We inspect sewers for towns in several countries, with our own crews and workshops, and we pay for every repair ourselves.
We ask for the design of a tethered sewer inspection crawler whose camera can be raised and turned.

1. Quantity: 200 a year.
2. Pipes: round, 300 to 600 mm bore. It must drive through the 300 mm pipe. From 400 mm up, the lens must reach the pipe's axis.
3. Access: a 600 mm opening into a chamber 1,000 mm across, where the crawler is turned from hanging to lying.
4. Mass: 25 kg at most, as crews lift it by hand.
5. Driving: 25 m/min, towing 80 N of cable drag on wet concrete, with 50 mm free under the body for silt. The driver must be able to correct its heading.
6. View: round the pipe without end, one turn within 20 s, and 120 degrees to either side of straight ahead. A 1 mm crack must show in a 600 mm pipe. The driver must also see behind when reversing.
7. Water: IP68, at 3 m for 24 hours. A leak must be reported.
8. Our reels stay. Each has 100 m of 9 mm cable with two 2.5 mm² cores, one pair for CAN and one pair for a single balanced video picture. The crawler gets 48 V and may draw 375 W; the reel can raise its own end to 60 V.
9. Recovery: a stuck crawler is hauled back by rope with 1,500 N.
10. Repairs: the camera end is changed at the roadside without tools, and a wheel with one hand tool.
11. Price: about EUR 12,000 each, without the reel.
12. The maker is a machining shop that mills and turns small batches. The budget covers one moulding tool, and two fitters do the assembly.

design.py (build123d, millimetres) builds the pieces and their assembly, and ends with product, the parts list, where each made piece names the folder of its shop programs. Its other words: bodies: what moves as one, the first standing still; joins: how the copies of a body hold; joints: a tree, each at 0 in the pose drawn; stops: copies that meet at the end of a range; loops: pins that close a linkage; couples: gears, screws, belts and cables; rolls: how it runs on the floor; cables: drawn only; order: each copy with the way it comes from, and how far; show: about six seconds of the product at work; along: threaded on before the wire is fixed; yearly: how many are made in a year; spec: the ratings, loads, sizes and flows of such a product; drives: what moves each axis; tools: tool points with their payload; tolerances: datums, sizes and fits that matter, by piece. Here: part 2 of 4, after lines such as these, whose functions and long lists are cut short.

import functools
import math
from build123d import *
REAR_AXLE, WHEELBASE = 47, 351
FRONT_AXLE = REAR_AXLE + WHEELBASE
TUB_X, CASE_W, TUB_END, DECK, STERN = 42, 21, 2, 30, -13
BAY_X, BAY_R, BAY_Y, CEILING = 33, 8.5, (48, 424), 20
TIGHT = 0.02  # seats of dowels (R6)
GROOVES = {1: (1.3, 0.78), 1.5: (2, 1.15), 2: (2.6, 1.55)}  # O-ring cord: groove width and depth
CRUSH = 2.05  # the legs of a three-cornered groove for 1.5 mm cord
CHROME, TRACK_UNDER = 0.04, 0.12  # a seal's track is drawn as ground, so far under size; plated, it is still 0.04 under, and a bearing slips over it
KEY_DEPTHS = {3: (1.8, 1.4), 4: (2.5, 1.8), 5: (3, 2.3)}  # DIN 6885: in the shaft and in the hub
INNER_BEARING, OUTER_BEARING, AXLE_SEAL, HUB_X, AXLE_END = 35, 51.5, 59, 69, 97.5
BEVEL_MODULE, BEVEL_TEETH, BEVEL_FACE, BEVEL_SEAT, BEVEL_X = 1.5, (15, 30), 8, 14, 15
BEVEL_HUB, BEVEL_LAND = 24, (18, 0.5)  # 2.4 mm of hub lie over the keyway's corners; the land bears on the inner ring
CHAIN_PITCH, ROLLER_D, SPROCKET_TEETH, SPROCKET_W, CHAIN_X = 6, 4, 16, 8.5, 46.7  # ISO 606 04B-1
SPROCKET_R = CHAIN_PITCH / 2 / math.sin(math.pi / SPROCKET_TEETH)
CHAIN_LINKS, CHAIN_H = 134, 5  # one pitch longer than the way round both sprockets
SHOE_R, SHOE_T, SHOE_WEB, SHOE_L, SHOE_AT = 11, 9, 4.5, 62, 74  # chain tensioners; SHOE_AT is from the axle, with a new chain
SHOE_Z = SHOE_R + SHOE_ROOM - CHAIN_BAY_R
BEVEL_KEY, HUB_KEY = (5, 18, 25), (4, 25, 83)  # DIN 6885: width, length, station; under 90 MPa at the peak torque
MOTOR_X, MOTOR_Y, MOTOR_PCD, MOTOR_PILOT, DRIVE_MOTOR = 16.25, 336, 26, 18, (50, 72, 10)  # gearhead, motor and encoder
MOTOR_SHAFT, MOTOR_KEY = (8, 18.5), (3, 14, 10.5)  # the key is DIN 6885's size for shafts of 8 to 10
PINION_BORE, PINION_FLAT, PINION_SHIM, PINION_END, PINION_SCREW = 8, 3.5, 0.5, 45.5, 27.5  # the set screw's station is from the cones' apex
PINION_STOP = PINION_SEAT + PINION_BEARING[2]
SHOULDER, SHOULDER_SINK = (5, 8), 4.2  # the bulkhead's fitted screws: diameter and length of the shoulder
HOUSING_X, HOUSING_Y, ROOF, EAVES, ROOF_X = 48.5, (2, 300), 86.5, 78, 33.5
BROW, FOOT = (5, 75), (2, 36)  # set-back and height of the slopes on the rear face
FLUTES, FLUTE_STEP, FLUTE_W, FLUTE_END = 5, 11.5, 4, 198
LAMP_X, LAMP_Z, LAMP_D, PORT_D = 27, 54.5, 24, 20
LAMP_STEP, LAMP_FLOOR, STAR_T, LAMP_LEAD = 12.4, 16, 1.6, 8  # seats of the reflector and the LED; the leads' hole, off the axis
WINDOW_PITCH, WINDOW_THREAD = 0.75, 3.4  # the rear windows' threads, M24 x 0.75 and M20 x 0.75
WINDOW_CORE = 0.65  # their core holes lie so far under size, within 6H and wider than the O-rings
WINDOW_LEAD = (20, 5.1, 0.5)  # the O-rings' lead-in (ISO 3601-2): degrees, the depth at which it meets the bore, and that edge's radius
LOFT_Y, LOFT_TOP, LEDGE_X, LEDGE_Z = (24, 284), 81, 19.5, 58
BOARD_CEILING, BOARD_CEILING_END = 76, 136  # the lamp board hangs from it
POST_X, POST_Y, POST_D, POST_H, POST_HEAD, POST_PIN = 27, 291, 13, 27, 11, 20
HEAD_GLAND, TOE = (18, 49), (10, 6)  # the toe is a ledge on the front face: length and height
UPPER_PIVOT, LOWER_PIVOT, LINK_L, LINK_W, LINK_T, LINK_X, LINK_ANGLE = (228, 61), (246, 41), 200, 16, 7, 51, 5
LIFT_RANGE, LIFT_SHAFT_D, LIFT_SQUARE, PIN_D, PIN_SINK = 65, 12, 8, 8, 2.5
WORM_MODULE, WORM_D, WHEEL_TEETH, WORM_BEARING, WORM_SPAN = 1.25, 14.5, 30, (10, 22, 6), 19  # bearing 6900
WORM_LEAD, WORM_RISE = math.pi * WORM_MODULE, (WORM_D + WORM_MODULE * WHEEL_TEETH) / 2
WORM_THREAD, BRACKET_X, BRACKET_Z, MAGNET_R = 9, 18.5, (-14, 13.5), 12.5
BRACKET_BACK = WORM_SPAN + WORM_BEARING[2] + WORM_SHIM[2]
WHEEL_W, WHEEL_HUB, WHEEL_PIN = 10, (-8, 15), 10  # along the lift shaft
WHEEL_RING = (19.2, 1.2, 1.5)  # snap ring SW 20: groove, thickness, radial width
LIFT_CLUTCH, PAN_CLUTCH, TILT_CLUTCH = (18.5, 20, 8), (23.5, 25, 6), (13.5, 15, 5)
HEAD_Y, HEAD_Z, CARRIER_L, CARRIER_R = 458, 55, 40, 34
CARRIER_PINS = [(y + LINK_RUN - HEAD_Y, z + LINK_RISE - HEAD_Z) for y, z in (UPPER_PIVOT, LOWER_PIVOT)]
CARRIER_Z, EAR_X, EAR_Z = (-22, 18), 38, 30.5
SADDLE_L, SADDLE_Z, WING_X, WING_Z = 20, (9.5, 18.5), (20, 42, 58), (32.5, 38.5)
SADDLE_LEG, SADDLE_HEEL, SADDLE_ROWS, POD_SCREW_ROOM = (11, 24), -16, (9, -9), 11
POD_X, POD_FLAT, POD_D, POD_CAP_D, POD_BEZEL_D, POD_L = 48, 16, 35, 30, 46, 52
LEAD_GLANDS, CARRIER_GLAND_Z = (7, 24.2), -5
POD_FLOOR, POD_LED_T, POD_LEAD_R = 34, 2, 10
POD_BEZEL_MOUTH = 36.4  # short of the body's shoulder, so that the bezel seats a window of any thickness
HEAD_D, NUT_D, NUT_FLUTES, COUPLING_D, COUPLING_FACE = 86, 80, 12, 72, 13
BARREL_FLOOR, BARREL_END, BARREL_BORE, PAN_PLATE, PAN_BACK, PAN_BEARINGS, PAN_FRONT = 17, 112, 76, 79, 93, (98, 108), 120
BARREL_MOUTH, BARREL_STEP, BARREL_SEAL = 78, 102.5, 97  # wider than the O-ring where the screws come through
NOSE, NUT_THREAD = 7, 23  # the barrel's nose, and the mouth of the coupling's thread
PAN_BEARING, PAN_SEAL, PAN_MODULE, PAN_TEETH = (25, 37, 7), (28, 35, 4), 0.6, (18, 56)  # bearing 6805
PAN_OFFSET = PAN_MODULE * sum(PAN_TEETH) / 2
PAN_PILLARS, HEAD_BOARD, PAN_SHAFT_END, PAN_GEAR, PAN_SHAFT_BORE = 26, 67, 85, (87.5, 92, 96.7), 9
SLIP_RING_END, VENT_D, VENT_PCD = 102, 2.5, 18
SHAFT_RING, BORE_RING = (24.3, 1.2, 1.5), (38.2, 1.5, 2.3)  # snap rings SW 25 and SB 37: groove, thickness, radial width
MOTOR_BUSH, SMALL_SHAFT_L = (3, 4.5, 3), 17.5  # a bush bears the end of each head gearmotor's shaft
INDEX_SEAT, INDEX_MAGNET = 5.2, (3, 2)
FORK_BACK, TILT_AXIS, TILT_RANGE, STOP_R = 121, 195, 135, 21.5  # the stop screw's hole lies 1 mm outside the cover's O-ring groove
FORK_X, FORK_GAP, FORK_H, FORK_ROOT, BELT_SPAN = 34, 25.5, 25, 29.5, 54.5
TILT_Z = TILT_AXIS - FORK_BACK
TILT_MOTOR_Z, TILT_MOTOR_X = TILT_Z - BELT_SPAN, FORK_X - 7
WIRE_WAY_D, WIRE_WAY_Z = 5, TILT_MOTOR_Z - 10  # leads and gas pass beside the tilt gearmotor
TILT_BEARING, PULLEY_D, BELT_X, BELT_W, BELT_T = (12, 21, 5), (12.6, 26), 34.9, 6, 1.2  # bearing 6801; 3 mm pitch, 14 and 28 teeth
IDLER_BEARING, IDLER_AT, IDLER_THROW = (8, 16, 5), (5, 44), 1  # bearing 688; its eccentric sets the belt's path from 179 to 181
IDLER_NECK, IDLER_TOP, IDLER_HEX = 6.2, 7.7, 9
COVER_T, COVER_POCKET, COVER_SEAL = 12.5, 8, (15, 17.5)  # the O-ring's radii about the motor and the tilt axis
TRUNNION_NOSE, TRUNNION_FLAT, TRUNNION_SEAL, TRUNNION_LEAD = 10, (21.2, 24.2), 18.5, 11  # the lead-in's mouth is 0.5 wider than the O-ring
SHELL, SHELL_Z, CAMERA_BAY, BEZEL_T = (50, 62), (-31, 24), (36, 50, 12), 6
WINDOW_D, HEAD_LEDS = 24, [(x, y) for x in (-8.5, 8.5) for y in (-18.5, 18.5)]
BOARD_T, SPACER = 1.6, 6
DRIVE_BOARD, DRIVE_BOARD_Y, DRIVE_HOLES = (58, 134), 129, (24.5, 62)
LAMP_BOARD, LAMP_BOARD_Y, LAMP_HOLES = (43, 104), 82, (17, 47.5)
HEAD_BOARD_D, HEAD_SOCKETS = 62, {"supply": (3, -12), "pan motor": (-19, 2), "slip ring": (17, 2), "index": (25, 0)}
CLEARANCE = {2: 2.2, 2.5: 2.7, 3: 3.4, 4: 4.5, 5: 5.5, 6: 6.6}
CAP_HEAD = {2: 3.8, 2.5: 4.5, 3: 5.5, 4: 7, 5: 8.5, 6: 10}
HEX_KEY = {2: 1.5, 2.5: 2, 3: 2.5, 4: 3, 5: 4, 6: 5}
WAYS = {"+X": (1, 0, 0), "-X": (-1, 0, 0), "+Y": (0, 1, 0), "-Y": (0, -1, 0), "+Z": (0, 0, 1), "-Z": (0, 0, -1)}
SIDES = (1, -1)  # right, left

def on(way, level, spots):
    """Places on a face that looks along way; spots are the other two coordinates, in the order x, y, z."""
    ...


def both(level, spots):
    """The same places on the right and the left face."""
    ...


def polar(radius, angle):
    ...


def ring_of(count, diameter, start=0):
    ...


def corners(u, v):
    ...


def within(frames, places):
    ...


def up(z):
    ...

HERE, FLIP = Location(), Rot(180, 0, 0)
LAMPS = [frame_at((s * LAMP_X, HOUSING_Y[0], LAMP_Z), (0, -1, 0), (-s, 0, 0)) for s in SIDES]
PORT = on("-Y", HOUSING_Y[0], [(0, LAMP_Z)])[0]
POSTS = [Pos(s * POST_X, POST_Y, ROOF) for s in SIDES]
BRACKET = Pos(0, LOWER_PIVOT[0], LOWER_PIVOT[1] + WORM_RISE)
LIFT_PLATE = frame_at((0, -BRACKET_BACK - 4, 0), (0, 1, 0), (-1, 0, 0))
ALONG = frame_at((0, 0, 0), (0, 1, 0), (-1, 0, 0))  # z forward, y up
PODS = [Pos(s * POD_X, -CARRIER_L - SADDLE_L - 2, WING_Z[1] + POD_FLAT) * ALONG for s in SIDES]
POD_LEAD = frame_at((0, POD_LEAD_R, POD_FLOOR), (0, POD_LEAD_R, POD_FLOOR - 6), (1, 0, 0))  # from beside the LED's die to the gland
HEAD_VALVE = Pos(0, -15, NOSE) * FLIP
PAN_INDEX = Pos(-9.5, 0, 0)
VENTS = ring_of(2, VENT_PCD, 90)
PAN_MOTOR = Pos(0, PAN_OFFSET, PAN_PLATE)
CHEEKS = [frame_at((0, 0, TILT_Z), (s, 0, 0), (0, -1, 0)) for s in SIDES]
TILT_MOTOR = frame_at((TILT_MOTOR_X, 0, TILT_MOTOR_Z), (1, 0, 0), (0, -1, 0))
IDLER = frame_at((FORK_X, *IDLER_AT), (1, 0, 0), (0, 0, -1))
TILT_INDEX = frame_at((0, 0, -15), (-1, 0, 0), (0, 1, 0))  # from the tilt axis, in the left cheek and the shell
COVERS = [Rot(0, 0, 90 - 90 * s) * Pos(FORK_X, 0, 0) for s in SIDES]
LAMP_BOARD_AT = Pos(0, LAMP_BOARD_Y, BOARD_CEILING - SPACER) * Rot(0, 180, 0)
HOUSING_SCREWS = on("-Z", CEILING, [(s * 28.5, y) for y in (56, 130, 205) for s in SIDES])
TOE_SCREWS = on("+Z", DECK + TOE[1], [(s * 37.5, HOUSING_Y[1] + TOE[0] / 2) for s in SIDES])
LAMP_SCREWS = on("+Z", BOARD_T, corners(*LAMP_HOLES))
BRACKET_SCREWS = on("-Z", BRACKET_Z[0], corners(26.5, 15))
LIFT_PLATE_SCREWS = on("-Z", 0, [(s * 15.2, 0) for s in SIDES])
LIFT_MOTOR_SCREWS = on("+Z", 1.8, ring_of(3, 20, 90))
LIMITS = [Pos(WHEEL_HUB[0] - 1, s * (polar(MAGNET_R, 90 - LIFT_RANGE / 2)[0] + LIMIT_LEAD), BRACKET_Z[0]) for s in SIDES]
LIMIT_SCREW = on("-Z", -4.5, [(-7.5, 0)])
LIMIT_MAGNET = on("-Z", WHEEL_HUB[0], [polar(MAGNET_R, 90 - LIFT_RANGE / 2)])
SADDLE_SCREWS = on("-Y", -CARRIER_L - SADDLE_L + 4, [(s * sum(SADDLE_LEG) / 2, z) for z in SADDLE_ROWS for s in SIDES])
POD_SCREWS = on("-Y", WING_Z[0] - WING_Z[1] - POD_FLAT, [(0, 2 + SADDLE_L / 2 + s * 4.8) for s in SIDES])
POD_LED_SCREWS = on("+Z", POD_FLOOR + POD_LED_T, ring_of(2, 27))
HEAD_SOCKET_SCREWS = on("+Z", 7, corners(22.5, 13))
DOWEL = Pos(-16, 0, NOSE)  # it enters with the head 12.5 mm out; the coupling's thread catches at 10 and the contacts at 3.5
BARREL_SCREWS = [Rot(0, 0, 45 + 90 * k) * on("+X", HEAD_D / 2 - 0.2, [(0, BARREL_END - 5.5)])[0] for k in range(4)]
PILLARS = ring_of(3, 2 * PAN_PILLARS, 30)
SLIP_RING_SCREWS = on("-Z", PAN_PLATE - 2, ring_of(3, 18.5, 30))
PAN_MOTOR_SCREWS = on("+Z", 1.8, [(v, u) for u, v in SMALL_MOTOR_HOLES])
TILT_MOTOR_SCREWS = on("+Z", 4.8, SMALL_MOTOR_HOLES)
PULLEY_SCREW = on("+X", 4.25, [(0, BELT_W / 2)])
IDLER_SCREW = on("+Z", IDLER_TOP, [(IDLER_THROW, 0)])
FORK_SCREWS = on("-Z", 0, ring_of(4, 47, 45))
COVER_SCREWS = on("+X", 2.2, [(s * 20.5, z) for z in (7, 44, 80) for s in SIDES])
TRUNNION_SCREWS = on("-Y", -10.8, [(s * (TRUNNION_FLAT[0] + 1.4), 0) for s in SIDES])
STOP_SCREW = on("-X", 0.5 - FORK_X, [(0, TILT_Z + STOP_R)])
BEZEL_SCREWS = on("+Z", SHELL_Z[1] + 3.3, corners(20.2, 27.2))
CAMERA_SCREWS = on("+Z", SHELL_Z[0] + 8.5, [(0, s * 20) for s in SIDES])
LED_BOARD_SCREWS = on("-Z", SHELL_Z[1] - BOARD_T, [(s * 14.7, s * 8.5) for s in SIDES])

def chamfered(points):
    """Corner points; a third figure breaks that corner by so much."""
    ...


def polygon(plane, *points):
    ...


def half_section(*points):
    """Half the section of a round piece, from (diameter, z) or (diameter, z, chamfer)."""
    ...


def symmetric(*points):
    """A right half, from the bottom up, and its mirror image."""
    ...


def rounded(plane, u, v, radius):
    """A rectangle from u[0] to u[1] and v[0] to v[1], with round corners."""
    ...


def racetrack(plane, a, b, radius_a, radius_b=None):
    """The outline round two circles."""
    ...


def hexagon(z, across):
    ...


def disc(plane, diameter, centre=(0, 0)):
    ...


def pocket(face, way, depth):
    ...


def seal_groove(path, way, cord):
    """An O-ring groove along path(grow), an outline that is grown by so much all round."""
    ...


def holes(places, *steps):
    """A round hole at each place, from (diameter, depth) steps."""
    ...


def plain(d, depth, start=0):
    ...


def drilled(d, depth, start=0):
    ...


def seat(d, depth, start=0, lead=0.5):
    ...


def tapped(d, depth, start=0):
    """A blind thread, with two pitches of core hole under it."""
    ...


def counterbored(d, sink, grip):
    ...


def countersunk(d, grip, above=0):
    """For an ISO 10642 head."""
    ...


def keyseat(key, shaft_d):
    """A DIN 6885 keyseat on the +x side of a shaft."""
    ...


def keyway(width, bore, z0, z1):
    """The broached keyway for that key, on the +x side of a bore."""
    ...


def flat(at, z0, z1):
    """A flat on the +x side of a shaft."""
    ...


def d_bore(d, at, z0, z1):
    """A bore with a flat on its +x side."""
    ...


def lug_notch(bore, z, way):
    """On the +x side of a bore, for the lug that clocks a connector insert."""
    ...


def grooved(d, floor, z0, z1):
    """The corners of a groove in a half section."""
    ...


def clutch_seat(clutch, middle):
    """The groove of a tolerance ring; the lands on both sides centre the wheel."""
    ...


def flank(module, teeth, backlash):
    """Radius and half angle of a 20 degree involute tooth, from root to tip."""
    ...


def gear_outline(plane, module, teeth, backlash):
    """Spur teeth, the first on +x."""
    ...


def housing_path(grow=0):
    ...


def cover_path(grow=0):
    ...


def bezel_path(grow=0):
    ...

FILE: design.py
# ---------------------------------------------------------------- upper housing
def make_housing():
    rear, front = HOUSING_Y
    toe, instep = front + TOE[0], DECK + TOE[1]
    with BuildPart() as housing:
        extrude(polygon(Plane.XZ, *symmetric((HOUSING_X, DECK), (HOUSING_X, EAVES), (ROOF_X, ROOF))), amount=toe, dir=WAYS["+Y"])
        side = polygon(Plane.YZ, (rear - FOOT[0], DECK), (toe, DECK), (toe, instep), (front, instep), (front, ROOF), (rear + BROW[0], ROOF), (rear, BROW[1]), (rear, FOOT[1]))
        extrude(side, amount=HOUSING_X, both=True, mode=Mode.INTERSECT)
        lines = [(k - (FLUTES - 1) / 2) * FLUTE_STEP for k in range(FLUTES)]
        pocket([racetrack(Plane.XY.offset(ROOF), (x, 0), (x, FLUTE_END), FLUTE_W / 2) for x in lines], "-Z", 1)
        # the inside, with its screw bosses and the worm drive's ledges
        for x, top in ((BAY_X, LEDGE_Z), (LEDGE_X, BOARD_CEILING)):
            pocket(loft_plan(x), "+Z", top - DECK)
        pocket(rounded(Plane.XY.offset(BOARD_CEILING), (-LEDGE_X, LEDGE_X), (BOARD_CEILING_END, LOFT_Y[1]), 6.5), "+Z", LOFT_TOP - BOARD_CEILING)
        seal_groove(housing_path, "+Z", 2)
        holes(HOUSING_SCREWS, *tapped(4, 8, DECK - CEILING))
        holes(TOE_SCREWS, *plain(CLEARANCE[4], TOE[1]))
        holes(within([BRACKET], BRACKET_SCREWS), *tapped(4, 9, 5))
        holes(within([LAMP_BOARD_AT], LAMP_SCREWS), *tapped(3, 6, BOARD_T + SPACER))
        holes(LAMPS, *window_bore(LAMP_D, LAMP_STEP), *plain(LAMP_D - 3, LAMP_FLOOR - LAMP_STEP, LAMP_STEP))
        holes([PORT], *window_bore(PORT_D, 20), *plain(6, 3, 20))
        throats = [(place * up(-WINDOW_LEAD[1])).position for place in (*LAMPS, PORT)]
        fillet([edge for edge in housing.edges().filter_by(GeomType.CIRCLE) if edge.arc_center in throats], WINDOW_LEAD[2])
        holes(within(LAMPS, [Pos(LAMP_LEAD, 0, -LAMP_FLOOR)]), *plain(4, 8))
        holes(POSTS, *tapped(6, 11))
        holes(on("+Y", front, [HEAD_GLAND]), *plain(12, 10.5), *plain(10.5, 12, 10.5))  # M12 x 1.5
        holes(both(HOUSING_X, [UPPER_PIVOT]), *seat(PIN_D, PIN_SINK, lead=0.3), *tapped(6, 9.5, PIN_SINK))
        holes(both(HOUSING_X, [LOWER_PIVOT]), *seat(18, 3.5, lead=0.3), *plain(14, 10, 3.5), *plain(12.5, 3, 13.5))  # lip seal 12 x 18 x 3, bush 12 x 14 x 10
    return housing.part


def window_bore(d, depth):
    """A retaining ring's thread, its core hole, the O-ring's lead-in, and the bore in which it seals"""
    core, bore, (angle, throat, _) = d - WINDOW_CORE, d - 1, WINDOW_LEAD
    cone = (core - bore) / 2 / math.tan(math.radians(angle))
    return *plain(d, WINDOW_THREAD), (core, WINDOW_THREAD), (core, throat - cone), (bore, throat), (bore, depth)


def loft_plan(nose_x):
    """The plan of the room in the housing, nose_x wide on each side of the worm drive"""
    bosses = sorted({place.position.Y for place in HOUSING_SCREWS})
    inner, ramp = BAY_X - 10, 15
    right = [(BAY_X, LOFT_Y[0])]
    for y in bosses[:2]:
        right += [(BAY_X, y - ramp), (inner, y - 5), (inner, y + 5), (BAY_X, y + ramp)]
    right += [(BAY_X, bosses[2] - ramp)]
    if nose_x < inner:
        right += [(nose_x, bosses[2] - ramp + BAY_X - nose_x), (nose_x, LOFT_Y[1])]
    else:
        right += [(inner, bosses[2] - 5), (inner, bosses[2] + 4), (nose_x, bosses[2] + ramp - 1), (nose_x, LOFT_Y[1] - 14), (nose_x - 14, LOFT_Y[1])]
    plan = Face(Wire.make_polygon(symmetric(*right)))
    return Plane.XY.offset(DECK) * plan.fillet_2d(6.5, plan.vertices())


def make_rear_reflector():
    """Sits on a step in the housing, 2 mm clear of the LED's pads and leads; z is 0 in the housing's face."""
    with BuildPart() as cup:
        revolve(half_section((9, -LAMP_STEP), (22.9, -LAMP_STEP, 0.3), (22.9, -4.95 - CRUSH), (23 - 2 * CRUSH, -5), (17.6, -5), (15.8, -8), (13, -10.5), (9, -11.9)), Axis.Z)
    return cup.part


def window_ring(d):
    """A retaining ring with a fine thread, slotted for its key."""
    with BuildPart() as ring:
        revolve(half_section((d - 3.6, -3), (d, -3, 0.4), (d, 0, 0.4), (d - 3.6, 0, 0.3)), Axis.Z)
        Box(1.5, d, 1.6, mode=Mode.SUBTRACT)
    return ring.part


def make_lamp_ring():
    return window_ring(LAMP_D)


def make_port_ring():
    return window_ring(PORT_D)


def make_sling_post():
    """A clevis on an M6 stem; a lock nut holds its slot fore and aft."""
    with BuildPart() as post:
        revolve(half_section((0, -9), (6, -9, 0.6), (6, POST_HEAD - 3), (POST_D, POST_HEAD), (POST_D, POST_H, 2.5), (0, POST_H)), Axis.Z)
        extrude(racetrack(Plane.XZ, (0, POST_PIN - 4), (0, POST_H + 3), 2.5), amount=POST_D, both=True, mode=Mode.SUBTRACT)
        holes(on("+X", POST_D / 2, [(0, POST_PIN)]), *plain(4 - TIGHT, POST_D))
    return post.part


# ---------------------------------------------------------------- lift
def worm_groove():
    """Width of the worm's groove at its root, and the root's radius."""
    return WORM_LEAD / 2 + 0.12 - 2.5 * WORM_MODULE * math.tan(math.radians(20)), WORM_D / 2 - 1.25 * WORM_MODULE


def worm_blank():
    end, journal, outer = WORM_SPAN + WORM_BEARING[2], WORM_BEARING[0] + 0.006, WORM_D + 2 * WORM_MODULE
    half = [(11, WORM_THREAD), (11, WORM_SPAN - 2), (12.6, WORM_SPAN - 2), (12.6, WORM_SPAN), (journal, WORM_SPAN), (journal, end, 0.3), (0, end)]
    with BuildPart() as blank:
        revolve(half_section(*[(d, -z, *c) for d, z, *c in reversed(half)], (outer, -WORM_THREAD, 1), (outer, WORM_THREAD, 1), *half), Axis.Z)
        holes(on("-Z", -end, [(0, 0)]), *seat(4, 14.5, lead=0.3), (0, 15.7))
    return blank.part


def make_worm():
    """One start, right-handed"""
    (floor, root), rim, start = worm_groove(), WORM_D / 2 + WORM_MODULE + 0.3, -3.5 * WORM_LEAD
    mouth = floor + 2 * (rim - root) * math.tan(math.radians(20))
    section = polygon(Plane.XZ, (root, start - floor / 2), (rim, start - mouth / 2), (rim, start + mouth / 2), (root, start + floor / 2))
    turn = Solid.sweep(section, Wire([Edge.make_helix(WORM_LEAD, WORM_LEAD, WORM_D / 2, (0, 0, start))]), is_frenet=True)
    with BuildPart() as worm:
        add(worm_blank())
        for k in range(7):
            add(turn.moved(up(k * WORM_LEAD)), mode=Mode.SUBTRACT, clean=False)
        holes(on("+X", 5.5, [(0, -14)]), *plain(3, 5.5))  # M3
    return worm.part


def make_worm_wheel_hub():
    """The worm wheel slips on it under a blow. It is pinned to the shaft and holds the magnet, so the limits stay true"""
    (back, end), half, d = WHEEL_HUB, WHEEL_W / 2, LIFT_CLUTCH[1] - 0.04
    with BuildPart() as hub:
        revolve(half_section((LIFT_SHAFT_D, back, 0.3), (32, back, 0.3), (32, -half), (d, -half), *clutch_seat(LIFT_CLUTCH, 0), *grooved(d, WHEEL_RING[0], half, half + WHEEL_RING[1] + 0.1),
                             (d, end, 0.5), (LIFT_SHAFT_D, end, 0.3)), Axis.Z)
        holes(on("-Y", -d / 2, [(0, WHEEL_PIN)]), *plain(4, d))
        holes(LIMIT_MAGNET, *plain(4.1, 2))
    return hub.part


def make_worm_bracket():
    """The origin is on the worm's axis, over the wheel"""
    (low, top), end = BRACKET_Z, WORM_SPAN + WORM_BEARING[2]
    with BuildPart() as bracket:
        section = polygon(Plane.XZ.offset(BRACKET_BACK), *symmetric((BAY_X - 1, low), (BAY_X - 1, low + 5), (BRACKET_X, low + 5), (BRACKET_X, top)))
        extrude(section, amount=BRACKET_BACK + end + 3, dir=WAYS["+Y"])
        extrude(polygon(Plane.XY.offset(low), *symmetric((BAY_X - 1, -BRACKET_BACK), (BAY_X - 1, end + 3, 6))), amount=top - low, dir=WAYS["+Z"], mode=Mode.INTERSECT)
        holes(on("-Y", -BRACKET_BACK, [(0, 0)]), *seat(WORM_BEARING[1], BRACKET_BACK + end, lead=0.3), *plain(18, 3, BRACKET_BACK + end))
        pocket(rounded(Plane.XY.offset(low), (WHEEL_HUB[0] - 1, 8), (-18, 18), 3.5), "+Z", -low)
        holes(BRACKET_SCREWS, *plain(CLEARANCE[4], 5))
        holes(within([LIFT_PLATE], LIFT_PLATE_SCREWS), *tapped(3, 7, 4))
        holes(within(LIMITS, LIMIT_SCREW), *tapped(2, 4.5, 4.5))
    return bracket.part


def make_lift_motor_plate():
    """Carries the lift's gearmotor and shuts the worm's rear bearing in"""
    with BuildPart() as plate:
        extrude(rounded(Plane.XY, (-BRACKET_X, BRACKET_X), BRACKET_Z, 2), amount=4, dir=WAYS["+Z"])
        holes([up(4)], *plain(14, 4))
        holes(LIFT_MOTOR_SCREWS, *counterbored(2, 2.2, 1.8))
        holes(LIFT_PLATE_SCREWS, *plain(CLEARANCE[3], 4))
    return plate.part


def make_lift_shaft():
    end, d = LINK_X + LINK_T - 0.3, LIFT_SHAFT_D - 0.05
    with BuildPart() as shaft:
        revolve(half_section((0, -end), (10.8, -end, 0.3), (10.8, -LINK_X), (d, -LINK_X, 0.3), (d, LINK_X, 0.3), (10.8, LINK_X), (10.8, end, 0.3), (0, end)), Axis.Z)
        for z in (-end, LINK_X):
            with BuildSketch(Plane.XY.offset(z)):
                Circle(d)
                Rectangle(LIFT_SQUARE - 0.06, LIFT_SQUARE - 0.06, rotation=LINK_ANGLE, mode=Mode.SUBTRACT)
            extrude(amount=end - LINK_X, mode=Mode.SUBTRACT)
        holes(on("+Z", end, [(0, 0)]) + on("-Z", -end, [(0, 0)]), *tapped(4, 10.5))
        holes(on("-Y", -d / 2, [(0, WHEEL_PIN)]), *plain(4, d))
    return shaft.part


def make_upper_link():
    with BuildPart() as link:
        extrude(racetrack(Plane.XY, (0, 0), (LINK_L, 0), LINK_W / 2), amount=LINK_T, dir=WAYS["+Z"])
        holes(on("-Z", 0, [(0, 0), (LINK_L, 0)]), *seat(PIN_D + 2, LINK_T, lead=0.3))
    return link.part


def make_lower_link():
    with BuildPart() as link:
        extrude(racetrack(Plane.XY, (0, 0), (LINK_L, 0), LINK_W / 2 + 1, LINK_W / 2), amount=LINK_T, dir=WAYS["+Z"])
        holes(on("-Z", 0, [(LINK_L, 0)]), *seat(PIN_D + 2, LINK_T, lead=0.3))
        with BuildSketch():
            Rectangle(LIFT_SQUARE, LIFT_SQUARE)
        extrude(amount=LINK_T, mode=Mode.SUBTRACT)
    return link.part


def make_link_pin():
    """A slotted shoulder screw, M6, whose shoulder is sunk to take the shear; z is 0 in the link's inner face."""
    shoulder, head = HOUSING_X - LINK_X - PIN_SINK, LINK_T + 0.2
    with BuildPart() as pin:
        revolve(half_section((0, shoulder - 8), (6, shoulder - 8, 0.6), (6, shoulder - 2), (4.6, shoulder - 2), (4.6, shoulder), (PIN_D - 0.02, shoulder, 0.3),
                             (PIN_D - 0.02, head), (13, head), (13, head + 2.5, 0.6), (0, head + 2.5)), Axis.Z)
        with Locations((0, 0, head + 2.5)):
            Box(14, 1.5, 2.8, mode=Mode.SUBTRACT)
    return pin.part


def make_link_bush():
    flange, bore = HOUSING_X - LINK_X + 0.15, PIN_D + 0.1  # pressing closes the bore by 0.05
    with BuildPart() as bush:
        revolve(half_section((bore, flange, 0.3), (14, flange), (14, 0), (PIN_D + 2.05, 0), (PIN_D + 2.05, LINK_T - 0.2, 0.3), (bore, LINK_T - 0.2, 0.3)), Axis.Z)
    return bush.part


def make_thrust_washer():
    back = HOUSING_X - LINK_X + 0.15
    with BuildPart() as washer:
        revolve(half_section((LIFT_SHAFT_D + 0.2, back), (21, back), (21, 0, 0.3), (LIFT_SHAFT_D + 0.2, 0)), Axis.Z)
    return washer.part


# ---------------------------------------------------------------- carrier and lamp pods
def make_carrier():
    (low, shoulder), back = CARRIER_Z, -CARRIER_L
    with BuildPart() as carrier:
        with BuildSketch(Plane.XZ) as section:
            Circle(CARRIER_R)
            Polygon(*chamfered(symmetric((HOUSING_X, low, 3), (HOUSING_X, EAR_Z, 1.5), (EAR_X, EAR_Z, 1.5), (EAR_X, shoulder))), align=None)
            fillet([v for v in section.vertices() if abs(v.X) < EAR_X + 0.1 and min(abs(v.Y - low), abs(v.Y - shoulder)) < 0.1], 4.2)
        extrude(amount=CARRIER_L)
        with Locations((0, -10, low)):
            Box(2 * HOUSING_X, CARRIER_L, CARRIER_R, align=(Align.CENTER, Align.MAX, Align.MAX), mode=Mode.SUBTRACT)  # clears the deck
        pocket(rounded(Plane.XZ, (-12, 12), (-16, 26.5), 6.5), "-Y", CARRIER_L - 10)
        seal_groove(lambda grow: disc(Plane.XZ, 61.5 + 2 * grow), "-Y", 1.5)
        holes(within([ALONG], HEAD_SOCKET_SCREWS), *tapped(3, 6, 7))
        holes([ALONG * DOWEL], *drilled(3.4, 7, NOSE))
        holes(on("-Y", back, [(0, CARRIER_GLAND_Z)]), *plain(12, 10))  # M12 x 1.5
        holes(on("-Y", back, [(s * LEAD_GLANDS[0], LEAD_GLANDS[1]) for s in SIDES]), *plain(8, 6), *plain(7, 2, 6), *plain(4.5, 8, 8))  # M8 x 1
        holes(SADDLE_SCREWS, *tapped(4, 10, SADDLE_L - 4))
        holes(both(HOUSING_X, CARRIER_PINS[:1]), *seat(PIN_D, PIN_SINK, lead=0.3), *plain(6, 9.5, PIN_SINK))  # M6
        holes(both(HOUSING_X, CARRIER_PINS[1:]), *seat(PIN_D, PIN_SINK, lead=0.3), *tapped(6, 9.5, PIN_SINK))
    return carrier.part


def make_lamp_bracket():
    """A saddle whose wings carry the pods. Two legs take a second row of screws, so that the lift's clutch slips before a blow on a pod stretches them"""
    (low, high), (knee, wrist, tip), (under, over), (inner, outer) = SADDLE_Z, WING_X, WING_Z, SADDLE_LEG
    with BuildPart() as saddle:
        section = polygon(Plane.XZ.offset(CARRIER_L), *symmetric((inner, low), (inner, SADDLE_HEEL), (outer, SADDLE_HEEL), (outer, low),
                                                                 (wrist + 2, under), (tip, under), (tip, over), (wrist - 4, over), (knee, high)))
        extrude(section.fillet_2d(4.5, [v for v in section.vertices() if abs(v.X) < tip - 1]), amount=SADDLE_L, dir=WAYS["-Y"])
        holes(SADDLE_SCREWS, *counterbored(4, 4, SADDLE_L - 4))
        holes(within(PODS, POD_SCREWS), (POD_SCREW_ROOM, -4), *countersunk(4, over - under, above=(POD_SCREW_ROOM - 2.24 * 4) / 2))
    return saddle.part


def make_pod_body():
    """z runs forward from the rear cap; the solid tail is the LED's heat sink."""
    with BuildPart() as pod:
        revolve(half_section((0, 9), (7, 9), (7, 6), (8, 6), (8, 0), (POD_CAP_D, 0, 0.5), (POD_CAP_D, 2), (POD_D, 2, 0.5), (POD_D, 28), (POD_BEZEL_D - 1, 34), (POD_BEZEL_D - 1, 36),
                             (40.6, 36), (40.6, 38), (42, 38), (42, 44.8, 0.6), (35.8, 44.8), (35.8, 46), (34, 46), (34, POD_FLOOR), (0, POD_FLOOR)), Axis.Z)  # M8 x 1, M42 x 1
        pocket(polygon(Plane.XY, (-10, -POD_FLAT), (10, -POD_FLAT), (10, -POD_D), (-10, -POD_D)), "+Z", SADDLE_L + 3)
        holes(POD_SCREWS, *tapped(4, 7, WING_Z[1] - WING_Z[0]))
        holes(POD_LED_SCREWS, *tapped(2, 5, POD_LED_T))
        holes([POD_LEAD], *plain(4.5, 29, -1.4))
    return pod.part


def make_pod_bezel():
    with BuildPart() as bezel:
        revolve(half_section((42, POD_BEZEL_MOUTH, 0.3), (POD_BEZEL_D, POD_BEZEL_MOUTH, 0.5), (POD_BEZEL_D, POD_L, 1), (33, POD_L, 1.5), (33, 49), (40.2, 49), (40.2, 46), (42.3, 46), (42.3, 44), (42, 44)), Axis.Z)  # M42 x 1
    return bezel.part


# ---------------------------------------------------------------- camera head
def make_head_socket():
    """Its collar keeps the coupling nut captive"""
    face = COUPLING_FACE
    with BuildPart() as socket:
        revolve(half_section((18, 0, 0.3), (66, 0, 0.3), (66, face - 3), (70, face - 3), (70, face, 0.3), (40, face, 0.5), (40, 6.5), (20, 6.5), (20, 1), (18, 1)), Axis.Z)
        seal_groove(lambda grow: disc(Plane.XY.offset(face), 63.5 + 2 * grow), "-Z", 1.5)
        holes(HEAD_SOCKET_SCREWS, *counterbored(3, face - 7, 7))
        holes([DOWEL], *seat(3.1, 6.5, NOSE - 6.5, lead=0.3))
        lug_notch(20, 6.5, "-Z")
    return socket.part

def make_coupling_nut():
    face = COUPLING_FACE
    with BuildPart() as nut:
        revolve(half_section((66.4, 6, 0.3), (NUT_D, 6, 2), (NUT_D, 25, 1), (COUPLING_D + 1, 25, 0.3), (COUPLING_D + 1, NUT_THREAD), (COUPLING_D, NUT_THREAD), (COUPLING_D, face + 2),
                             (COUPLING_D + 0.4, face + 2), (COUPLING_D + 0.4, face - 1), (70.4, face - 1), (70.4, face - 3), (66.4, face - 3)), Axis.Z)  # M72 x 1.5
        holes(on("-Z", 6, ring_of(NUT_FLUTES, NUT_D + 10, 15)), *plain(13, 14))
    return nut.part


def make_pan_barrel():
    face = COUPLING_FACE
    with BuildPart() as barrel:
        revolve(half_section((20, NOSE, 0.3), (39.95, NOSE, 0.5), (39.95, face), (COUPLING_D, face, 1), (COUPLING_D, 24.5), (69.8, 24.5), (69.8, 27), (HEAD_D, 27, 1.5), (HEAD_D, BARREL_END, 0.3),
                             (BARREL_MOUTH, BARREL_END, 0.5), (BARREL_MOUTH, BARREL_STEP), (BARREL_BORE, BARREL_STEP - 2.3), (BARREL_BORE, 36), (63, 30), (63, BARREL_FLOOR),
                             (18, BARREL_FLOOR), (18, BARREL_FLOOR - 1), (20, BARREL_FLOOR - 1)), Axis.Z)  # M72 x 1.5
        lug_notch(20, NOSE, "+Z")
        holes([DOWEL * FLIP], *drilled(3 - TIGHT, 7.5))
        holes([HEAD_VALVE], *plain(5, 10))  # M5
        holes(BARREL_SCREWS, *countersunk(3, 6, above=0.5))
    return barrel.part


def make_pan_housing():
    """Shuts the barrel and carries the pan bearings, their snap ring, the seal, and the bush that sets the pinion's mesh."""
    d, wide, bore, (groove, depth) = BARREL_BORE - 0.05, BARREL_MOUTH - 0.1, PAN_BEARING[1], GROOVES[2]
    clip, shoulder = PAN_BEARINGS[0], PAN_BEARINGS[1] + PAN_BEARING[2]
    with BuildPart() as housing:
        revolve(half_section((bore, PAN_BACK, 0.3), (d, PAN_BACK, 1), *grooved(d, BARREL_BORE - 2 * depth, BARREL_SEAL, BARREL_SEAL + groove), (d, BARREL_STEP), (wide, BARREL_STEP, 0.3), (wide, BARREL_END),
                             (HEAD_D, BARREL_END, 0.3), (HEAD_D, PAN_FRONT, 0.5), (PAN_SEAL[1], PAN_FRONT, 0.5), (PAN_SEAL[1], shoulder), (bore, shoulder),
                             *grooved(bore, BORE_RING[0], clip, clip - BORE_RING[1] - 0.1)), Axis.Z)
        holes(BARREL_SCREWS, *plain(3, 8.5, 3), *drilled(2.5, 1, 11.5))  # M3
        holes(on("-Z", PAN_BACK, PILLARS), *tapped(3, 6))
        holes(on("-Z", PAN_BACK, [(0, PAN_OFFSET)]), *seat(MOTOR_BUSH[1], 4, lead=0.3))
    return housing.part


def pan_spacer(bore, outside):
    """The two are faced to one length, so no load passes through the balls"""
    length = PAN_BEARINGS[1] - PAN_BEARINGS[0] - PAN_BEARING[2]
    with BuildPart() as spacer:
        revolve(half_section((bore, 0), (outside, 0, 0.3), (outside, length, 0.3), (bore, length)), Axis.Z)
    return spacer.part


def make_pan_spacer():
    return pan_spacer(33, PAN_BEARING[1] - 0.1)


def make_pan_inner_spacer():
    return pan_spacer(PAN_BEARING[0] + 0.1, 28.5)


def make_pan_shaft():
    """Hollow, for the slip ring, with two vents beside it: fork and camera share the barrel's gas, desiccant and leak sensor. Two snap rings hold the gear and the bearings on it"""
    (back, _, front), shoulder = PAN_GEAR, PAN_BEARINGS[1] + PAN_BEARING[2]
    d, journal, track, floor = PAN_CLUTCH[1] - 0.04, PAN_BEARING[0] + 0.008, PAN_SEAL[0] - TRACK_UNDER, SLIP_RING_END + 1.5
    with BuildPart() as shaft:
        revolve(half_section((13, PAN_SHAFT_END, 0.3), (d, PAN_SHAFT_END, 0.3), *grooved(d, SHAFT_RING[0], back - SHAFT_RING[1] - 0.1, back), *clutch_seat(PAN_CLUTCH, (back + front) / 2),
                             (d, front), (SHAFT_RING[0], front), (SHAFT_RING[0], PAN_BEARINGS[0]), (journal, PAN_BEARINGS[0]), (journal, shoulder), (track, shoulder, 0.5), (track, FORK_BACK),
                             (55.95, FORK_BACK), (55.95, FORK_BACK + 4, 0.5), (PAN_SHAFT_BORE, FORK_BACK + 4, 0.5), (PAN_SHAFT_BORE, floor, 0.5), (13, floor)), Axis.Z)
        holes(on("-Z", PAN_SHAFT_END, VENTS), *plain(VENT_D, FORK_BACK + 4 - PAN_SHAFT_END))
        holes([PAN_INDEX * up(PAN_SHAFT_END) * FLIP], *drilled(INDEX_MAGNET[0] + 0.1, INDEX_MAGNET[1]))
        holes(within([up(FORK_BACK)], FORK_SCREWS), *countersunk(3, 4))
    return shaft.part


def make_pan_gear():
    """It drives the shaft through a slip clutch"""
    back, hub, front = PAN_GEAR
    with BuildPart() as gear:
        extrude(gear_outline(Plane.XY.offset(back), PAN_MODULE, PAN_TEETH[1], 0.04), amount=hub - back, dir=WAYS["+Z"])
        revolve(half_section((0, hub), (31, hub), (31, front, 0.3), (0, front)), Axis.Z)
        holes([up(front)], *seat(PAN_CLUTCH[1], front - back))
    return gear.part


def make_pan_pinion():
    """z is 0 in the gearmotor's face"""
    with BuildPart() as pinion:
        extrude(gear_outline(Plane.XY.offset(8.3), PAN_MODULE, PAN_TEETH[0], 0.04), amount=5, dir=WAYS["+Z"])
        revolve(half_section((0, 4.5), (9, 4.5, 0.3), (9, 8.3), (0, 8.3)), Axis.Z)
        holes([up(13.3)], *plain(3, 8.8))
        holes(on("+X", 4.5, [(0, 6.4)]), *plain(2, 4.5))  # M2
    return pinion.part


def make_pan_motor_plate():
    """Carries the pan gearmotor, the slip ring and the index switch"""
    with BuildPart() as plate:
        extrude(disc(Plane.XY.offset(PAN_PLATE), 66), amount=4, dir=WAYS["+Z"])
        holes([up(PAN_PLATE + 4)], *plain(12.6, 4))
        holes([PAN_MOTOR * up(4)], *plain(6, 4))
        holes(within([PAN_MOTOR], PAN_MOTOR_SCREWS), *counterbored(2, 2.2, 1.8))
        holes(SLIP_RING_SCREWS, *plain(2, 4, 2))  # M2
        holes([PAN_INDEX * up(PAN_PLATE + 4)], *plain(INDEX_SEAT, 0.5))
        holes(on("+Z", PAN_PLATE + 4, PILLARS), *plain(CLEARANCE[3], 4))
    return plate.part


def cheek_outline(plane, root_h):
    """The side of the fork: twice root_h high at its rear face, round at the nose."""
    right = [(root_h, 0), (root_h, 3), (FORK_H, FORK_ROOT), (FORK_H, TILT_Z)] if root_h > FORK_H else [(FORK_H, 0), (FORK_H, TILT_Z)]
    points = [(-u, v) for u, v in reversed(right)] + right
    edges = [Edge.make_line(a, b) for a, b in zip(points, points[1:])]
    side = Face(Wire(edges + [Edge.make_three_point_arc(points[-1], (0, TILT_Z + FORK_H), points[0])]))
    necks = [v for v in side.vertices() if abs(v.Y - FORK_ROOT) < 0.1]
    return plane * (side.fillet_2d(10, necks) if necks else side)


def make_fork():
    with BuildPart() as fork:
        revolve(half_section((0, 0), (HEAD_D, 0), (HEAD_D, TILT_Z + FORK_H), (0, TILT_Z + FORK_H)), Axis.Z)
        extrude(cheek_outline(Plane.YZ, HEAD_D / 2 + 0.5), amount=FORK_X, both=True, mode=Mode.INTERSECT)
        with Locations((0, 0, FORK_ROOT)):
            Box(2 * FORK_GAP, HEAD_D, HEAD_D, align=(Align.CENTER, Align.CENTER, Align.MIN), mode=Mode.SUBTRACT)
        holes(on("-Z", 0, [(0, 0)]), *seat(56, 4), *plain(30, 14, 4))
        seal_groove(lambda grow: disc(Plane.XY.offset(4), 35.5 + 2 * grow), "+Z", 1.5)
        holes(FORK_SCREWS, *tapped(3, 7, 4))
        holes(within(CHEEKS, [up(FORK_X)]), *seat(*TILT_BEARING[1:], lead=0.3), *plain(18, 4, TILT_BEARING[2]))  # seal 12 x 18 x 3
        holes(on("-X", -FORK_X, [(0, TILT_MOTOR_Z)]), *plain(16.5, FORK_X + TILT_MOTOR_X))
        holes(on("+X", FORK_X, [(0, TILT_MOTOR_Z)]), *plain(17.5, 2.2), *plain(6, 4.8, 2.2))
        holes(within([TILT_MOTOR], TILT_MOTOR_SCREWS), *plain(CLEARANCE[2], 4.8))
        holes(on("-X", -FORK_X, [(0, WIRE_WAY_Z)]), *plain(WIRE_WAY_D, FORK_X - 12))
        holes(within([IDLER], IDLER_SCREW), *tapped(2.5, 5, IDLER_TOP))
        holes(STOP_SCREW, *plain(4, FORK_X - FORK_GAP, -0.5))  # M4
        holes([up(TILT_Z) * TILT_INDEX * up(FORK_X)], *plain(INDEX_SEAT, FORK_X - FORK_GAP - 1.5))
        holes(within(COVERS, COVER_SCREWS), *tapped(2.5, 5, 2.2))
    return fork.part


def make_fork_cover():
    """Covers the belt and bears the motor's shaft on the right, and covers the wires on the left"""
    with BuildPart() as cover:
        extrude(cheek_outline(Plane.YZ, FORK_H), amount=COVER_T, dir=WAYS["+X"])
        extrude(disc(Plane.XY, HEAD_D, (COVER_T - HEAD_D / 2, 0)), amount=TILT_Z + FORK_H, dir=WAYS["+Z"], mode=Mode.INTERSECT)
        pocket(cover_path(-2), "+X", COVER_POCKET)
        seal_groove(cover_path, "+X", 1.5)
        holes(on("-X", COVER_POCKET, [(0, TILT_MOTOR_Z)]), *seat(*MOTOR_BUSH[1:], lead=0.3))
        holes(COVER_SCREWS, *counterbored(2.5, 8, 2.2))
    return cover.part


def make_idler_eccentric():
    """Turned by its hexagon, it presses the idler onto the belt's back; its screw locks it, with the belt on"""
    d = IDLER_BEARING[0] + 0.006
    with BuildPart() as eccentric:
        revolve(half_section((0, 0), (d, 0, 0.3), (d, IDLER_NECK), (0, IDLER_NECK)), Axis.Z)
        extrude(hexagon(IDLER_NECK, IDLER_HEX), amount=IDLER_TOP - IDLER_NECK, dir=WAYS["+Z"])
        holes(IDLER_SCREW, *countersunk(2.5, IDLER_TOP))
    return eccentric.part


def trunnion(*outer_end):
    """z runs outward from the camera's centre plane. The O-ring lies on a thinner nose, so it passes the set screw's hole untouched"""
    start, d, nose, (width, depth) = CAMERA_BAY[0] / 2, TILT_BEARING[0] + 0.006, TRUNNION_NOSE - 0.05, GROOVES[1]
    track, seat_start = TILT_BEARING[0] - TRACK_UNDER, FORK_X - TILT_BEARING[2]
    with BuildPart() as pin:
        revolve(half_section((5, start, 0.5), (nose, start, 0.2), *grooved(nose, TRUNNION_NOSE - 2 * depth, TRUNNION_SEAL, TRUNNION_SEAL + width), (nose, TRUNNION_FLAT[0] + 0.1),
                             (11.97, TRUNNION_FLAT[0] + 0.1, 0.3), (11.97, SHELL[0] / 2), (track, SHELL[0] / 2), (track, seat_start), (d, seat_start), (d, FORK_X), *outer_end), Axis.Z)
        flat(4.8, *TRUNNION_FLAT)
    return pin.part


def make_wire_trunnion():
    return trunnion((14.6, FORK_X), (14.6, FORK_X + 1), (5, FORK_X + 1, 0.8))


def make_drive_trunnion():
    """The pulley drives it through a slip clutch."""
    d, end = TILT_CLUTCH[1] - 0.04, BELT_X + BELT_W + 0.5
    return trunnion((d, FORK_X), *clutch_seat(TILT_CLUTCH, BELT_X + BELT_W / 2), (d, end, 0.3), (5, end))


def shell_plan(z):
    return rounded(Plane.XY.offset(z), (-SHELL[0] / 2, SHELL[0] / 2), (-SHELL[1] / 2, SHELL[1] / 2), 3.5)


def stop_arc():
    """The centre line of the groove in the shell's left side; the stop screw's point meets its ends"""
    half = TILT_RANGE - 0.6
    return Edge.make_three_point_arc(polar(STOP_R, 90 - half), (0, STOP_R), polar(STOP_R, 90 + half))


def make_camera_shell():
    """The origin is on the tilt axis"""
    (back, front), high = SHELL_Z, SHELL[1] / 2
    with BuildPart() as shell:
        extrude(shell_plan(back), amount=front - back, dir=WAYS["+Z"])
        extrude(polygon(Plane.YZ, *symmetric((high, back, 5), (high, front))), amount=SHELL[0], both=True, mode=Mode.INTERSECT)
        pocket(bezel_path(-2), "-Z", front - back - 6)
        seal_groove(bezel_path, "-Z", 1.5)
        for s in SIDES:  # cooling grooves
            pocket([racetrack(Plane.XZ.offset(s * high), (x, back), (x, 10), 1.5) for x in (-14, -7, 0, 7, 14)], "+Y" if s > 0 else "-Y", 1.5)
        step, cone = SHELL[0] / 2 - TRUNNION_FLAT[0], (TRUNNION_LEAD - TRUNNION_NOSE) / 2 / math.tan(math.radians(30))
        holes(both(SHELL[0] / 2, [(0, 0)]), *seat(12, step, lead=0.3), (TRUNNION_LEAD, step), *plain(TRUNNION_NOSE, 3, step + cone))
        holes([TILT_INDEX * up(SHELL[0] / 2)], *plain(INDEX_MAGNET[0] + 0.1, INDEX_MAGNET[1] + 0.5))
        with BuildSketch(Plane.YZ.offset(-SHELL[0] / 2)):
            SlotArc(stop_arc(), 3)
        extrude(amount=2, mode=Mode.SUBTRACT)
        holes(TRUNNION_SCREWS, *plain(2.7, 19, -20.2), *plain(2.5, 10, -1.2))  # M2.5
        holes(BEZEL_SCREWS, *tapped(2.5, 6, 3.3))
        holes(CAMERA_SCREWS, *tapped(2, 3.5, 2.5))
    return shell.part


def make_camera_bezel():
    """The window and the LED lenses are bonded into their seats"""
    back = SHELL_Z[1]
    with BuildPart() as bezel:
        extrude(shell_plan(back), amount=BEZEL_T, dir=WAYS["+Z"])
        chamfer(bezel.faces().sort_by(Axis.Z)[-1].edges(), 0.5)
        holes([up(back + BEZEL_T)], *seat(WINDOW_D + 0.1, 3), *plain(WINDOW_D - 4, 3, 3))
        holes(on("+Z", back + BEZEL_T, HEAD_LEDS), *plain(8.1, 3), *plain(6, 3, 3))
        holes(BEZEL_SCREWS, *counterbored(2.5, BEZEL_T - 3.3, 3.3))
        holes(LED_BOARD_SCREWS, *tapped(2, 3.5, BOARD_T))
    return bezel.part


# ---------------------------------------------------------------- boards
def board(outline, screws, hole=3.2):
    with BuildPart() as blank:
        extrude(outline, amount=BOARD_T, dir=WAYS["+Z"])
        holes(on("+Z", BOARD_T, screws), *plain(hole, BOARD_T))
    return blank.part


def board_outline(size):
    return rounded(Plane.XY, (-size[0] / 2, size[0] / 2), (-size[1] / 2, size[1] / 2), 3)


def make_drive_board():
    return board(board_outline(DRIVE_BOARD), corners(*DRIVE_HOLES))


def make_lamp_board():
    return board(board_outline(LAMP_BOARD), corners(*LAMP_HOLES))


def make_head_board():
    with BuildSketch() as outline:
        Circle(HEAD_BOARD_D / 2)
        with Locations((0, PAN_OFFSET + 10)):
            SlotCenterToCenter(20, 18, rotation=90, mode=Mode.SUBTRACT)
        Circle(3, mode=Mode.SUBTRACT)
    return board(outline.face(), PILLARS)


def make_led_board():
    u, v = CAMERA_BAY[0] / 2 - 0.5, CAMERA_BAY[1] / 2 - 0.5
    with BuildSketch() as outline:
        RectangleRounded(2 * u, 2 * v, CAMERA_BAY[2] - 0.5)
        Circle(10.5, mode=Mode.SUBTRACT)
    return board(outline.face(), [(place.position.X, place.position.Y) for place in LED_BOARD_SCREWS], 2.2)


# ---------------------------------------------------------------- bought parts
def turned(*points):
    with BuildPart() as part:
        revolve(half_section(*points), Axis.Z)
    return part.part


def tube(bore, outside, z0, z1):
    return turned((bore, z0), (outside, z0), (outside, z1), (bore, z1))


def screw(d, length, head, top, key, depth):
    with BuildPart() as part:
        revolve(half_section((0, -length), (d, -length, 0.12 * d), *head, (0, top)), Axis.Z)
        pocket(hexagon(top, key), "-Z", depth)
    return part.part


@functools.cache
def cap_screw(d, length):
    return screw(d, length, [(d, 0), (CAP_HEAD[d], 0), (CAP_HEAD[d], d, 0.09 * d)], d, HEX_KEY[d], 0.55 * d)


@functools.cache
def flat_screw(d, length):
    return screw(d, length, [(d, -0.62 * d), (2.24 * d, 0)], 0, 2 * d / 3, 0.44 * d)


@functools.cache
def button_screw(d, length):
    return screw(d, length, [(d, 0), (1.9 * d, 0), (1.9 * d, 0.08 * d), (1.72 * d, 0.22 * d), (1.35 * d, 0.41 * d), (0.78 * d, 0.55 * d)], 0.55 * d, 0.63 * d, 0.33 * d)


@functools.cache
def set_screw(d, length):
    return screw(d, length, [(d, 0)], 0, d / 2, 0.39 * length)


def shoulder_screw():
    """An M4 thread, 8 long, under a ground shoulder."""
    d, length = SHOULDER
    return screw(4, length + 8, [(4, -length), (d - 0.02, -length, 0.2), (d - 0.02, 0), (9, 0), (9, 4, 0.4)], 4, 3, 2.5)


def thin_nut():
    """ISO 4035 M6."""
    with BuildPart() as part:
        revolve(half_section((6, 0), (10, 0), (11.6, 0.62), (11.6, 2.38), (10, 3), (6, 3)), Axis.Z)
        extrude(hexagon(0, 10), amount=3, dir=WAYS["+Z"], mode=Mode.INTERSECT)
    return part.part


def dog_screw():
    """ISO 4028 M4 x 10."""
    with BuildPart() as part:
        revolve(half_section((0, -10), (2.5, -10), (2.5, -7.75), (4, -7.75, 0.5), (4, 0), (0, 0)), Axis.Z)
        pocket(hexagon(0, 2), "-Z", 2.5)
    return part.part


def dowel(d, length):
    return turned((0, 0), (d, 0, d / 10), (d, length, d / 10), (0, length))


def key(size, shaft_d):
    """In its keyseat."""
    width, length, station = size
    reach = (length - width) / 2
    with BuildPart() as part:
        extrude(racetrack(Plane.YZ.offset(shaft_d / 2 - KEY_DEPTHS[width][0]), (0, station - reach), (0, station + reach), width / 2), amount=width, dir=WAYS["+X"])
    return part.part


def inner_ring(size):
    bore, outside, width = size
    return tube(bore, bore + 0.32 * (outside - bore), 0, width)


def outer_ring(size):
    bore, outside, width = size
    inside = bore + 0.32 * (outside - bore) + 0.5
    return turned((inside, 0), (outside, 0, 0.3), (outside, width, 0.3), (inside, width))


def lip_seal(bore, outside, width):
    """Two opposed lips: one keeps the water out, the other the gas in. It is sold 0.2 over its seat's size, and drawn as pressed in"""
    half = [(outside - 1.6, 0), (outside - 1.6, width / 2 - 0.4), (bore + 2.2, width / 2 - 0.4), (bore + 1.2, 0.1), (bore - 0.3, 0.5)]
    return turned((outside, width), (outside, 0, 0.3), *half, (bore + 0.8, width / 2), *[(d, width - z) for d, z in reversed(half)])


def clutch_ring(clutch):
    """A split, waved band of spring steel, drawn as the room that it is squeezed into"""
    floor, bore, width = clutch
    with BuildPart() as ring:
        add(open_ring(floor - 0.02, bore + 0.02, width - 0.1, (1.5, 1.5)).moved(up(0.05 - width / 2)))
    return ring.part


def magnet(d, height):
    return turned((0, 0), (d, 0, 0.15), (d, height, 0.15), (0, height))


def o_ring(bore, cord):
    with BuildPart() as ring:
        Torus((bore + cord) / 2, cord / 2)
    return ring.part


def cord_ring(path, way, cord):
    """An O-ring on the floor of its groove."""
    line = path.outer_wire().moved(Pos(Vector(WAYS[way]) * (GROOVES[cord][1] - cord / 2)))
    with BuildPart() as ring:
        sweep(disc(Plane(line @ 0, z_dir=line % 0), cord), line)
    return ring.part


def open_ring(bore, outside, thickness, mouth):
    """A circlip or E-clip, open toward -x."""
    with BuildPart() as clip:
        add(tube(bore, outside, 0, thickness))
        pocket(polygon(Plane.XY, (0, -mouth[0] / 2), (0, mouth[0] / 2), (-outside / 2, mouth[1] / 2), (-outside / 2, -mouth[1] / 2)), "+Z", thickness)
    return clip.part


def gland(thread, length, across, height, cable):
    with BuildPart() as part:
        revolve(half_section((cable, -length), (thread, -length), (thread, 0.25 * height), (1.1 * across, 0.25 * height), (1.1 * across, 0.78 * height), (thread, height), (cable, height)), Axis.Z)
        extrude(Face(hexagon(0, across).outer_wire(), [Wire.make_circle(cable / 2)]), amount=0.16 * height, dir=WAYS["+Z"])
    return part.part


def pillar(length, stud):
    """A hexagon spacer, M3 male and female."""
    with BuildPart() as part:
        extrude(hexagon(0, 5.5), amount=length, dir=WAYS["+Z"])
        revolve(half_section((0, -stud), (3, -stud, 0.3), (3, 0), (0, 0)), Axis.Z)
        holes([up(length)], *plain(3, 5))
    return part.part


def gearmotor(d, lengths, pilot, shaft_d, screws, size, depth):
    """Gearhead, motor and encoder behind the mounting face."""
    a, b, c = -lengths[0], -sum(lengths[:2]), -sum(lengths)
    with BuildPart() as part:
        revolve(half_section((0, c), (d - 2, c, 0.5), (d - 2, b), (d - 0.6, b), (d - 0.6, a), (d, a), (d, 0, 0.3), (pilot[0], 0), pilot, (shaft_d + 0.06, pilot[1]), (shaft_d + 0.06, -8), (0, -8)), Axis.Z)
        holes(on("+Z", 0, [(place.position.X, place.position.Y) for place in screws]), *plain(size, depth))
    return part.part


def motor_shaft(d, length, flat_at, flat_from, flat_to=None):
    with BuildPart() as part:
        revolve(half_section((0, -7.95), (d, -7.95), (d, length, 0.3), (0, length)), Axis.Z)
        flat(flat_at, flat_from, flat_to or length)
    return part.part


def keyed_motor_shaft():
    d, length = MOTOR_SHAFT
    with BuildPart() as part:
        revolve(half_section((0, -7.95), (d, -7.95), (d, length, 0.3), (0, length)), Axis.Z)
        keyseat(MOTOR_KEY, d)
    return part.part


def worm_wheel_gap(z):
    """The outline that the worm's thread rolls out in the wheel, z from its middle plane; the worm lies on the +y side, along x."""
    r, slope, rise, pitch_r = WORM_D / 2, math.tan(math.radians(20)), WORM_LEAD / math.tau, WORM_MODULE * WHEEL_TEETH / 2
    deepest = math.sqrt((r + 1.25 * WORM_MODULE) ** 2 - z * z) - r

    def contact(side, depth):
        reach = math.hypot(r + depth, z)
        on_thread = side * (WORM_LEAD / 4 - (reach - r) * slope) - rise * math.atan2(z, r + depth)
        touch = depth / (side * slope * (r + depth) / reach - rise * z / reach ** 2)
        return Vector(touch, pitch_r - depth, z).rotate(Axis.Z, math.degrees((touch - on_thread) / pitch_r))

    right, left = ([contact(side, -1.6 + (deepest + 1.6) * k / 5) for k in range(6)] for side in SIDES)
    root = Vector(-rise * math.atan2(z, r + deepest), pitch_r - deepest - 0.05, z)
    flanks = [Edge.make_spline(points, parameters=list(range(len(points)))) for points in (right, left[::-1])]
    return Wire([flanks[0], Edge.make_three_point_arc(right[-1], root, left[-1]), flanks[1], Edge.make_line(left[0], right[0])])


def worm_wheel():
    """Its throat wraps the worm, so they touch along a line: 280 MPa at the rated torque."""
    half, throat, outside = WHEEL_W / 2, WORM_D / 2 - WORM_MODULE, WORM_MODULE * (WHEEL_TEETH + 3)
    gap = Solid.make_loft([worm_wheel_gap(k * (half + 0.2) / 2) for k in range(-2, 3)])
    with BuildPart() as wheel:
        revolve(half_section((LIFT_CLUTCH[1], -half, 0.5), (outside, -half), (outside, half), (LIFT_CLUTCH[1], half, 0.5)), Axis.Z)
        Torus(WORM_RISE, throat, mode=Mode.SUBTRACT)
        add([gap.moved(Rot(0, 0, 360 * k / WHEEL_TEETH)) for k in range(WHEEL_TEETH)], mode=Mode.SUBTRACT, clean=False)
    return wheel.part


def bevel_teeth(teeth, mate):
    """The gaps of a straight bevel gear, the first on +x; the cone's apex is the origin."""
    cone, distance = math.atan2(teeth, mate), BEVEL_MODULE * math.hypot(teeth, mate) / 2
    virtual = teeth / math.cos(cone)
    side = [(r, 180 / virtual - half) for r, half in flank(BEVEL_MODULE, virtual, 0.1)]
    side.append((side[-1][0] + 0.3, side[-1][1] + 100 / virtual * 0.2))
    flat_points = [polar(r, a) for r, a in side] + [polar(r, -a) for r, a in reversed(side)]
    heel = [Vector(u * math.cos(cone), v, distance / math.cos(cone) - u * math.sin(cone)) for u, v in flat_points]
    gap = Solid.make_loft([Wire.make_polygon([p * f for p in heel]) for f in (0.6, 1.15)], ruled=True)
    at = lambda f, h: (2 * f * (distance * math.sin(cone) + h * math.cos(cone)), f * (distance * math.cos(cone) - h * math.sin(cone)))
    toe, dedendum = 1 - BEVEL_FACE / distance, -1.4 * BEVEL_MODULE
    return [gap.moved(Rot(0, 0, 360 * k / teeth)) for k in range(teeth)], [at(toe, dedendum), at(toe, BEVEL_MODULE), at(1, BEVEL_MODULE), at(1, dedendum)]


def bevel_wheel():
    gaps, rim = bevel_teeth(*reversed(BEVEL_TEETH))
    front, back, (land, proud) = BEVEL_X - MOTOR_X, INNER_BEARING - MOTOR_X, BEVEL_LAND
    with BuildPart() as gear:
        revolve(half_section((BEVEL_SEAT, front), (BEVEL_HUB, front), (BEVEL_HUB, rim[0][1]), *rim, (38, 15.5), (BEVEL_HUB, 15.5), (BEVEL_HUB, back - proud, 0.3),
                             (land, back - proud), (land, back), (BEVEL_SEAT, back, 0.4)), Axis.Z)
        add(gaps, mode=Mode.SUBTRACT, clean=False)
        keyway(BEVEL_KEY[0], BEVEL_SEAT, front, back)
    return gear.part


def bevel_pinion():
    gaps, rim = bevel_teeth(*BEVEL_TEETH)
    back = FRONT_AXLE - MOTOR_Y - PINION_STOP - PINION_SHIM
    with BuildPart() as gear:
        revolve(half_section((0, rim[0][1]), *rim, (17, rim[3][1]), (17, back, 0.3), (0, back)), Axis.Z)
        add(gaps, mode=Mode.SUBTRACT, clean=False)
        d_bore(PINION_BORE, PINION_FLAT, 0, back)
        holes(on("+X", 8.5, [(0, PINION_SCREW)]), *plain(3, 5.5))
    return gear.part


def chain():
    """Closed round both sprockets and over both tensioners; the origin is on the rear axle, x points forward. Its links are drawn as two bands on rollers"""
    step, half, links = 360 / SPROCKET_TEETH, SPROCKET_TEETH // 2, (CHAIN_LINKS - SPROCKET_TEETH) // 2
    rear = [Vector(*polar(SPROCKET_R, 90 + (k + 0.5) * step)) for k in range(half + 1)]
    front = [Vector(WHEELBASE, 0) + Vector(*polar(SPROCKET_R, k * step - 90)) for k in range(half + 1)]
    lifted, knee = SHOE_Z + SHOE_R + CHAIN_H / 2, SHOE_AT - 2
    lower = Wire.make_polygon([rear[-1], (knee, lifted), (WHEELBASE - knee, lifted), front[0]], close=False)
    between = lambda run: [run.position_at(k / links) for k in range(1, links)]
    pins = rear + between(lower) + front + between(Edge.make_line(front[-1], rear[0]))

    def edge_of(side):
        out = lambda a, b: (b - a).normalized().rotate(Axis.Z, -90) * side
        waists = [(a + b) / 2 + out(a, b) * 1.9 for a, b in zip(pins[-1:] + pins, pins)]
        return Wire([Edge.make_three_point_arc(waists[k], pin + out(pins[k - 1], pins[(k + 1) % len(pins)]) * CHAIN_H / 2, waists[(k + 1) % len(pins)]) for k, pin in enumerate(pins)])

    plates = Face(edge_of(1), [edge_of(-1)])
    with BuildPart() as part:
        for s in SIDES:
            extrude(plates.moved(up(s * 1.45)), amount=1.7, dir=(0, 0, s), clean=False)
        add([Solid.make_cylinder(ROLLER_D / 2, 4, Plane(pin - Vector(0, 0, 2))) for pin in pins], clean=False)
    return part.part


def pulley(d, bore, flanged):
    """The plain one has a set screw. Pulleys and belt are drawn without their teeth"""
    with BuildPart() as part:
        add(tube(bore, d, -0.5, BELT_W + 0.5))
        if flanged:
            add([tube(d - 1, d + 3, z, z + 0.4) for z in (-0.5, BELT_W + 0.1)])
        else:
            holes(PULLEY_SCREW, *plain(3, 6.5, -2.5))
    return part.part
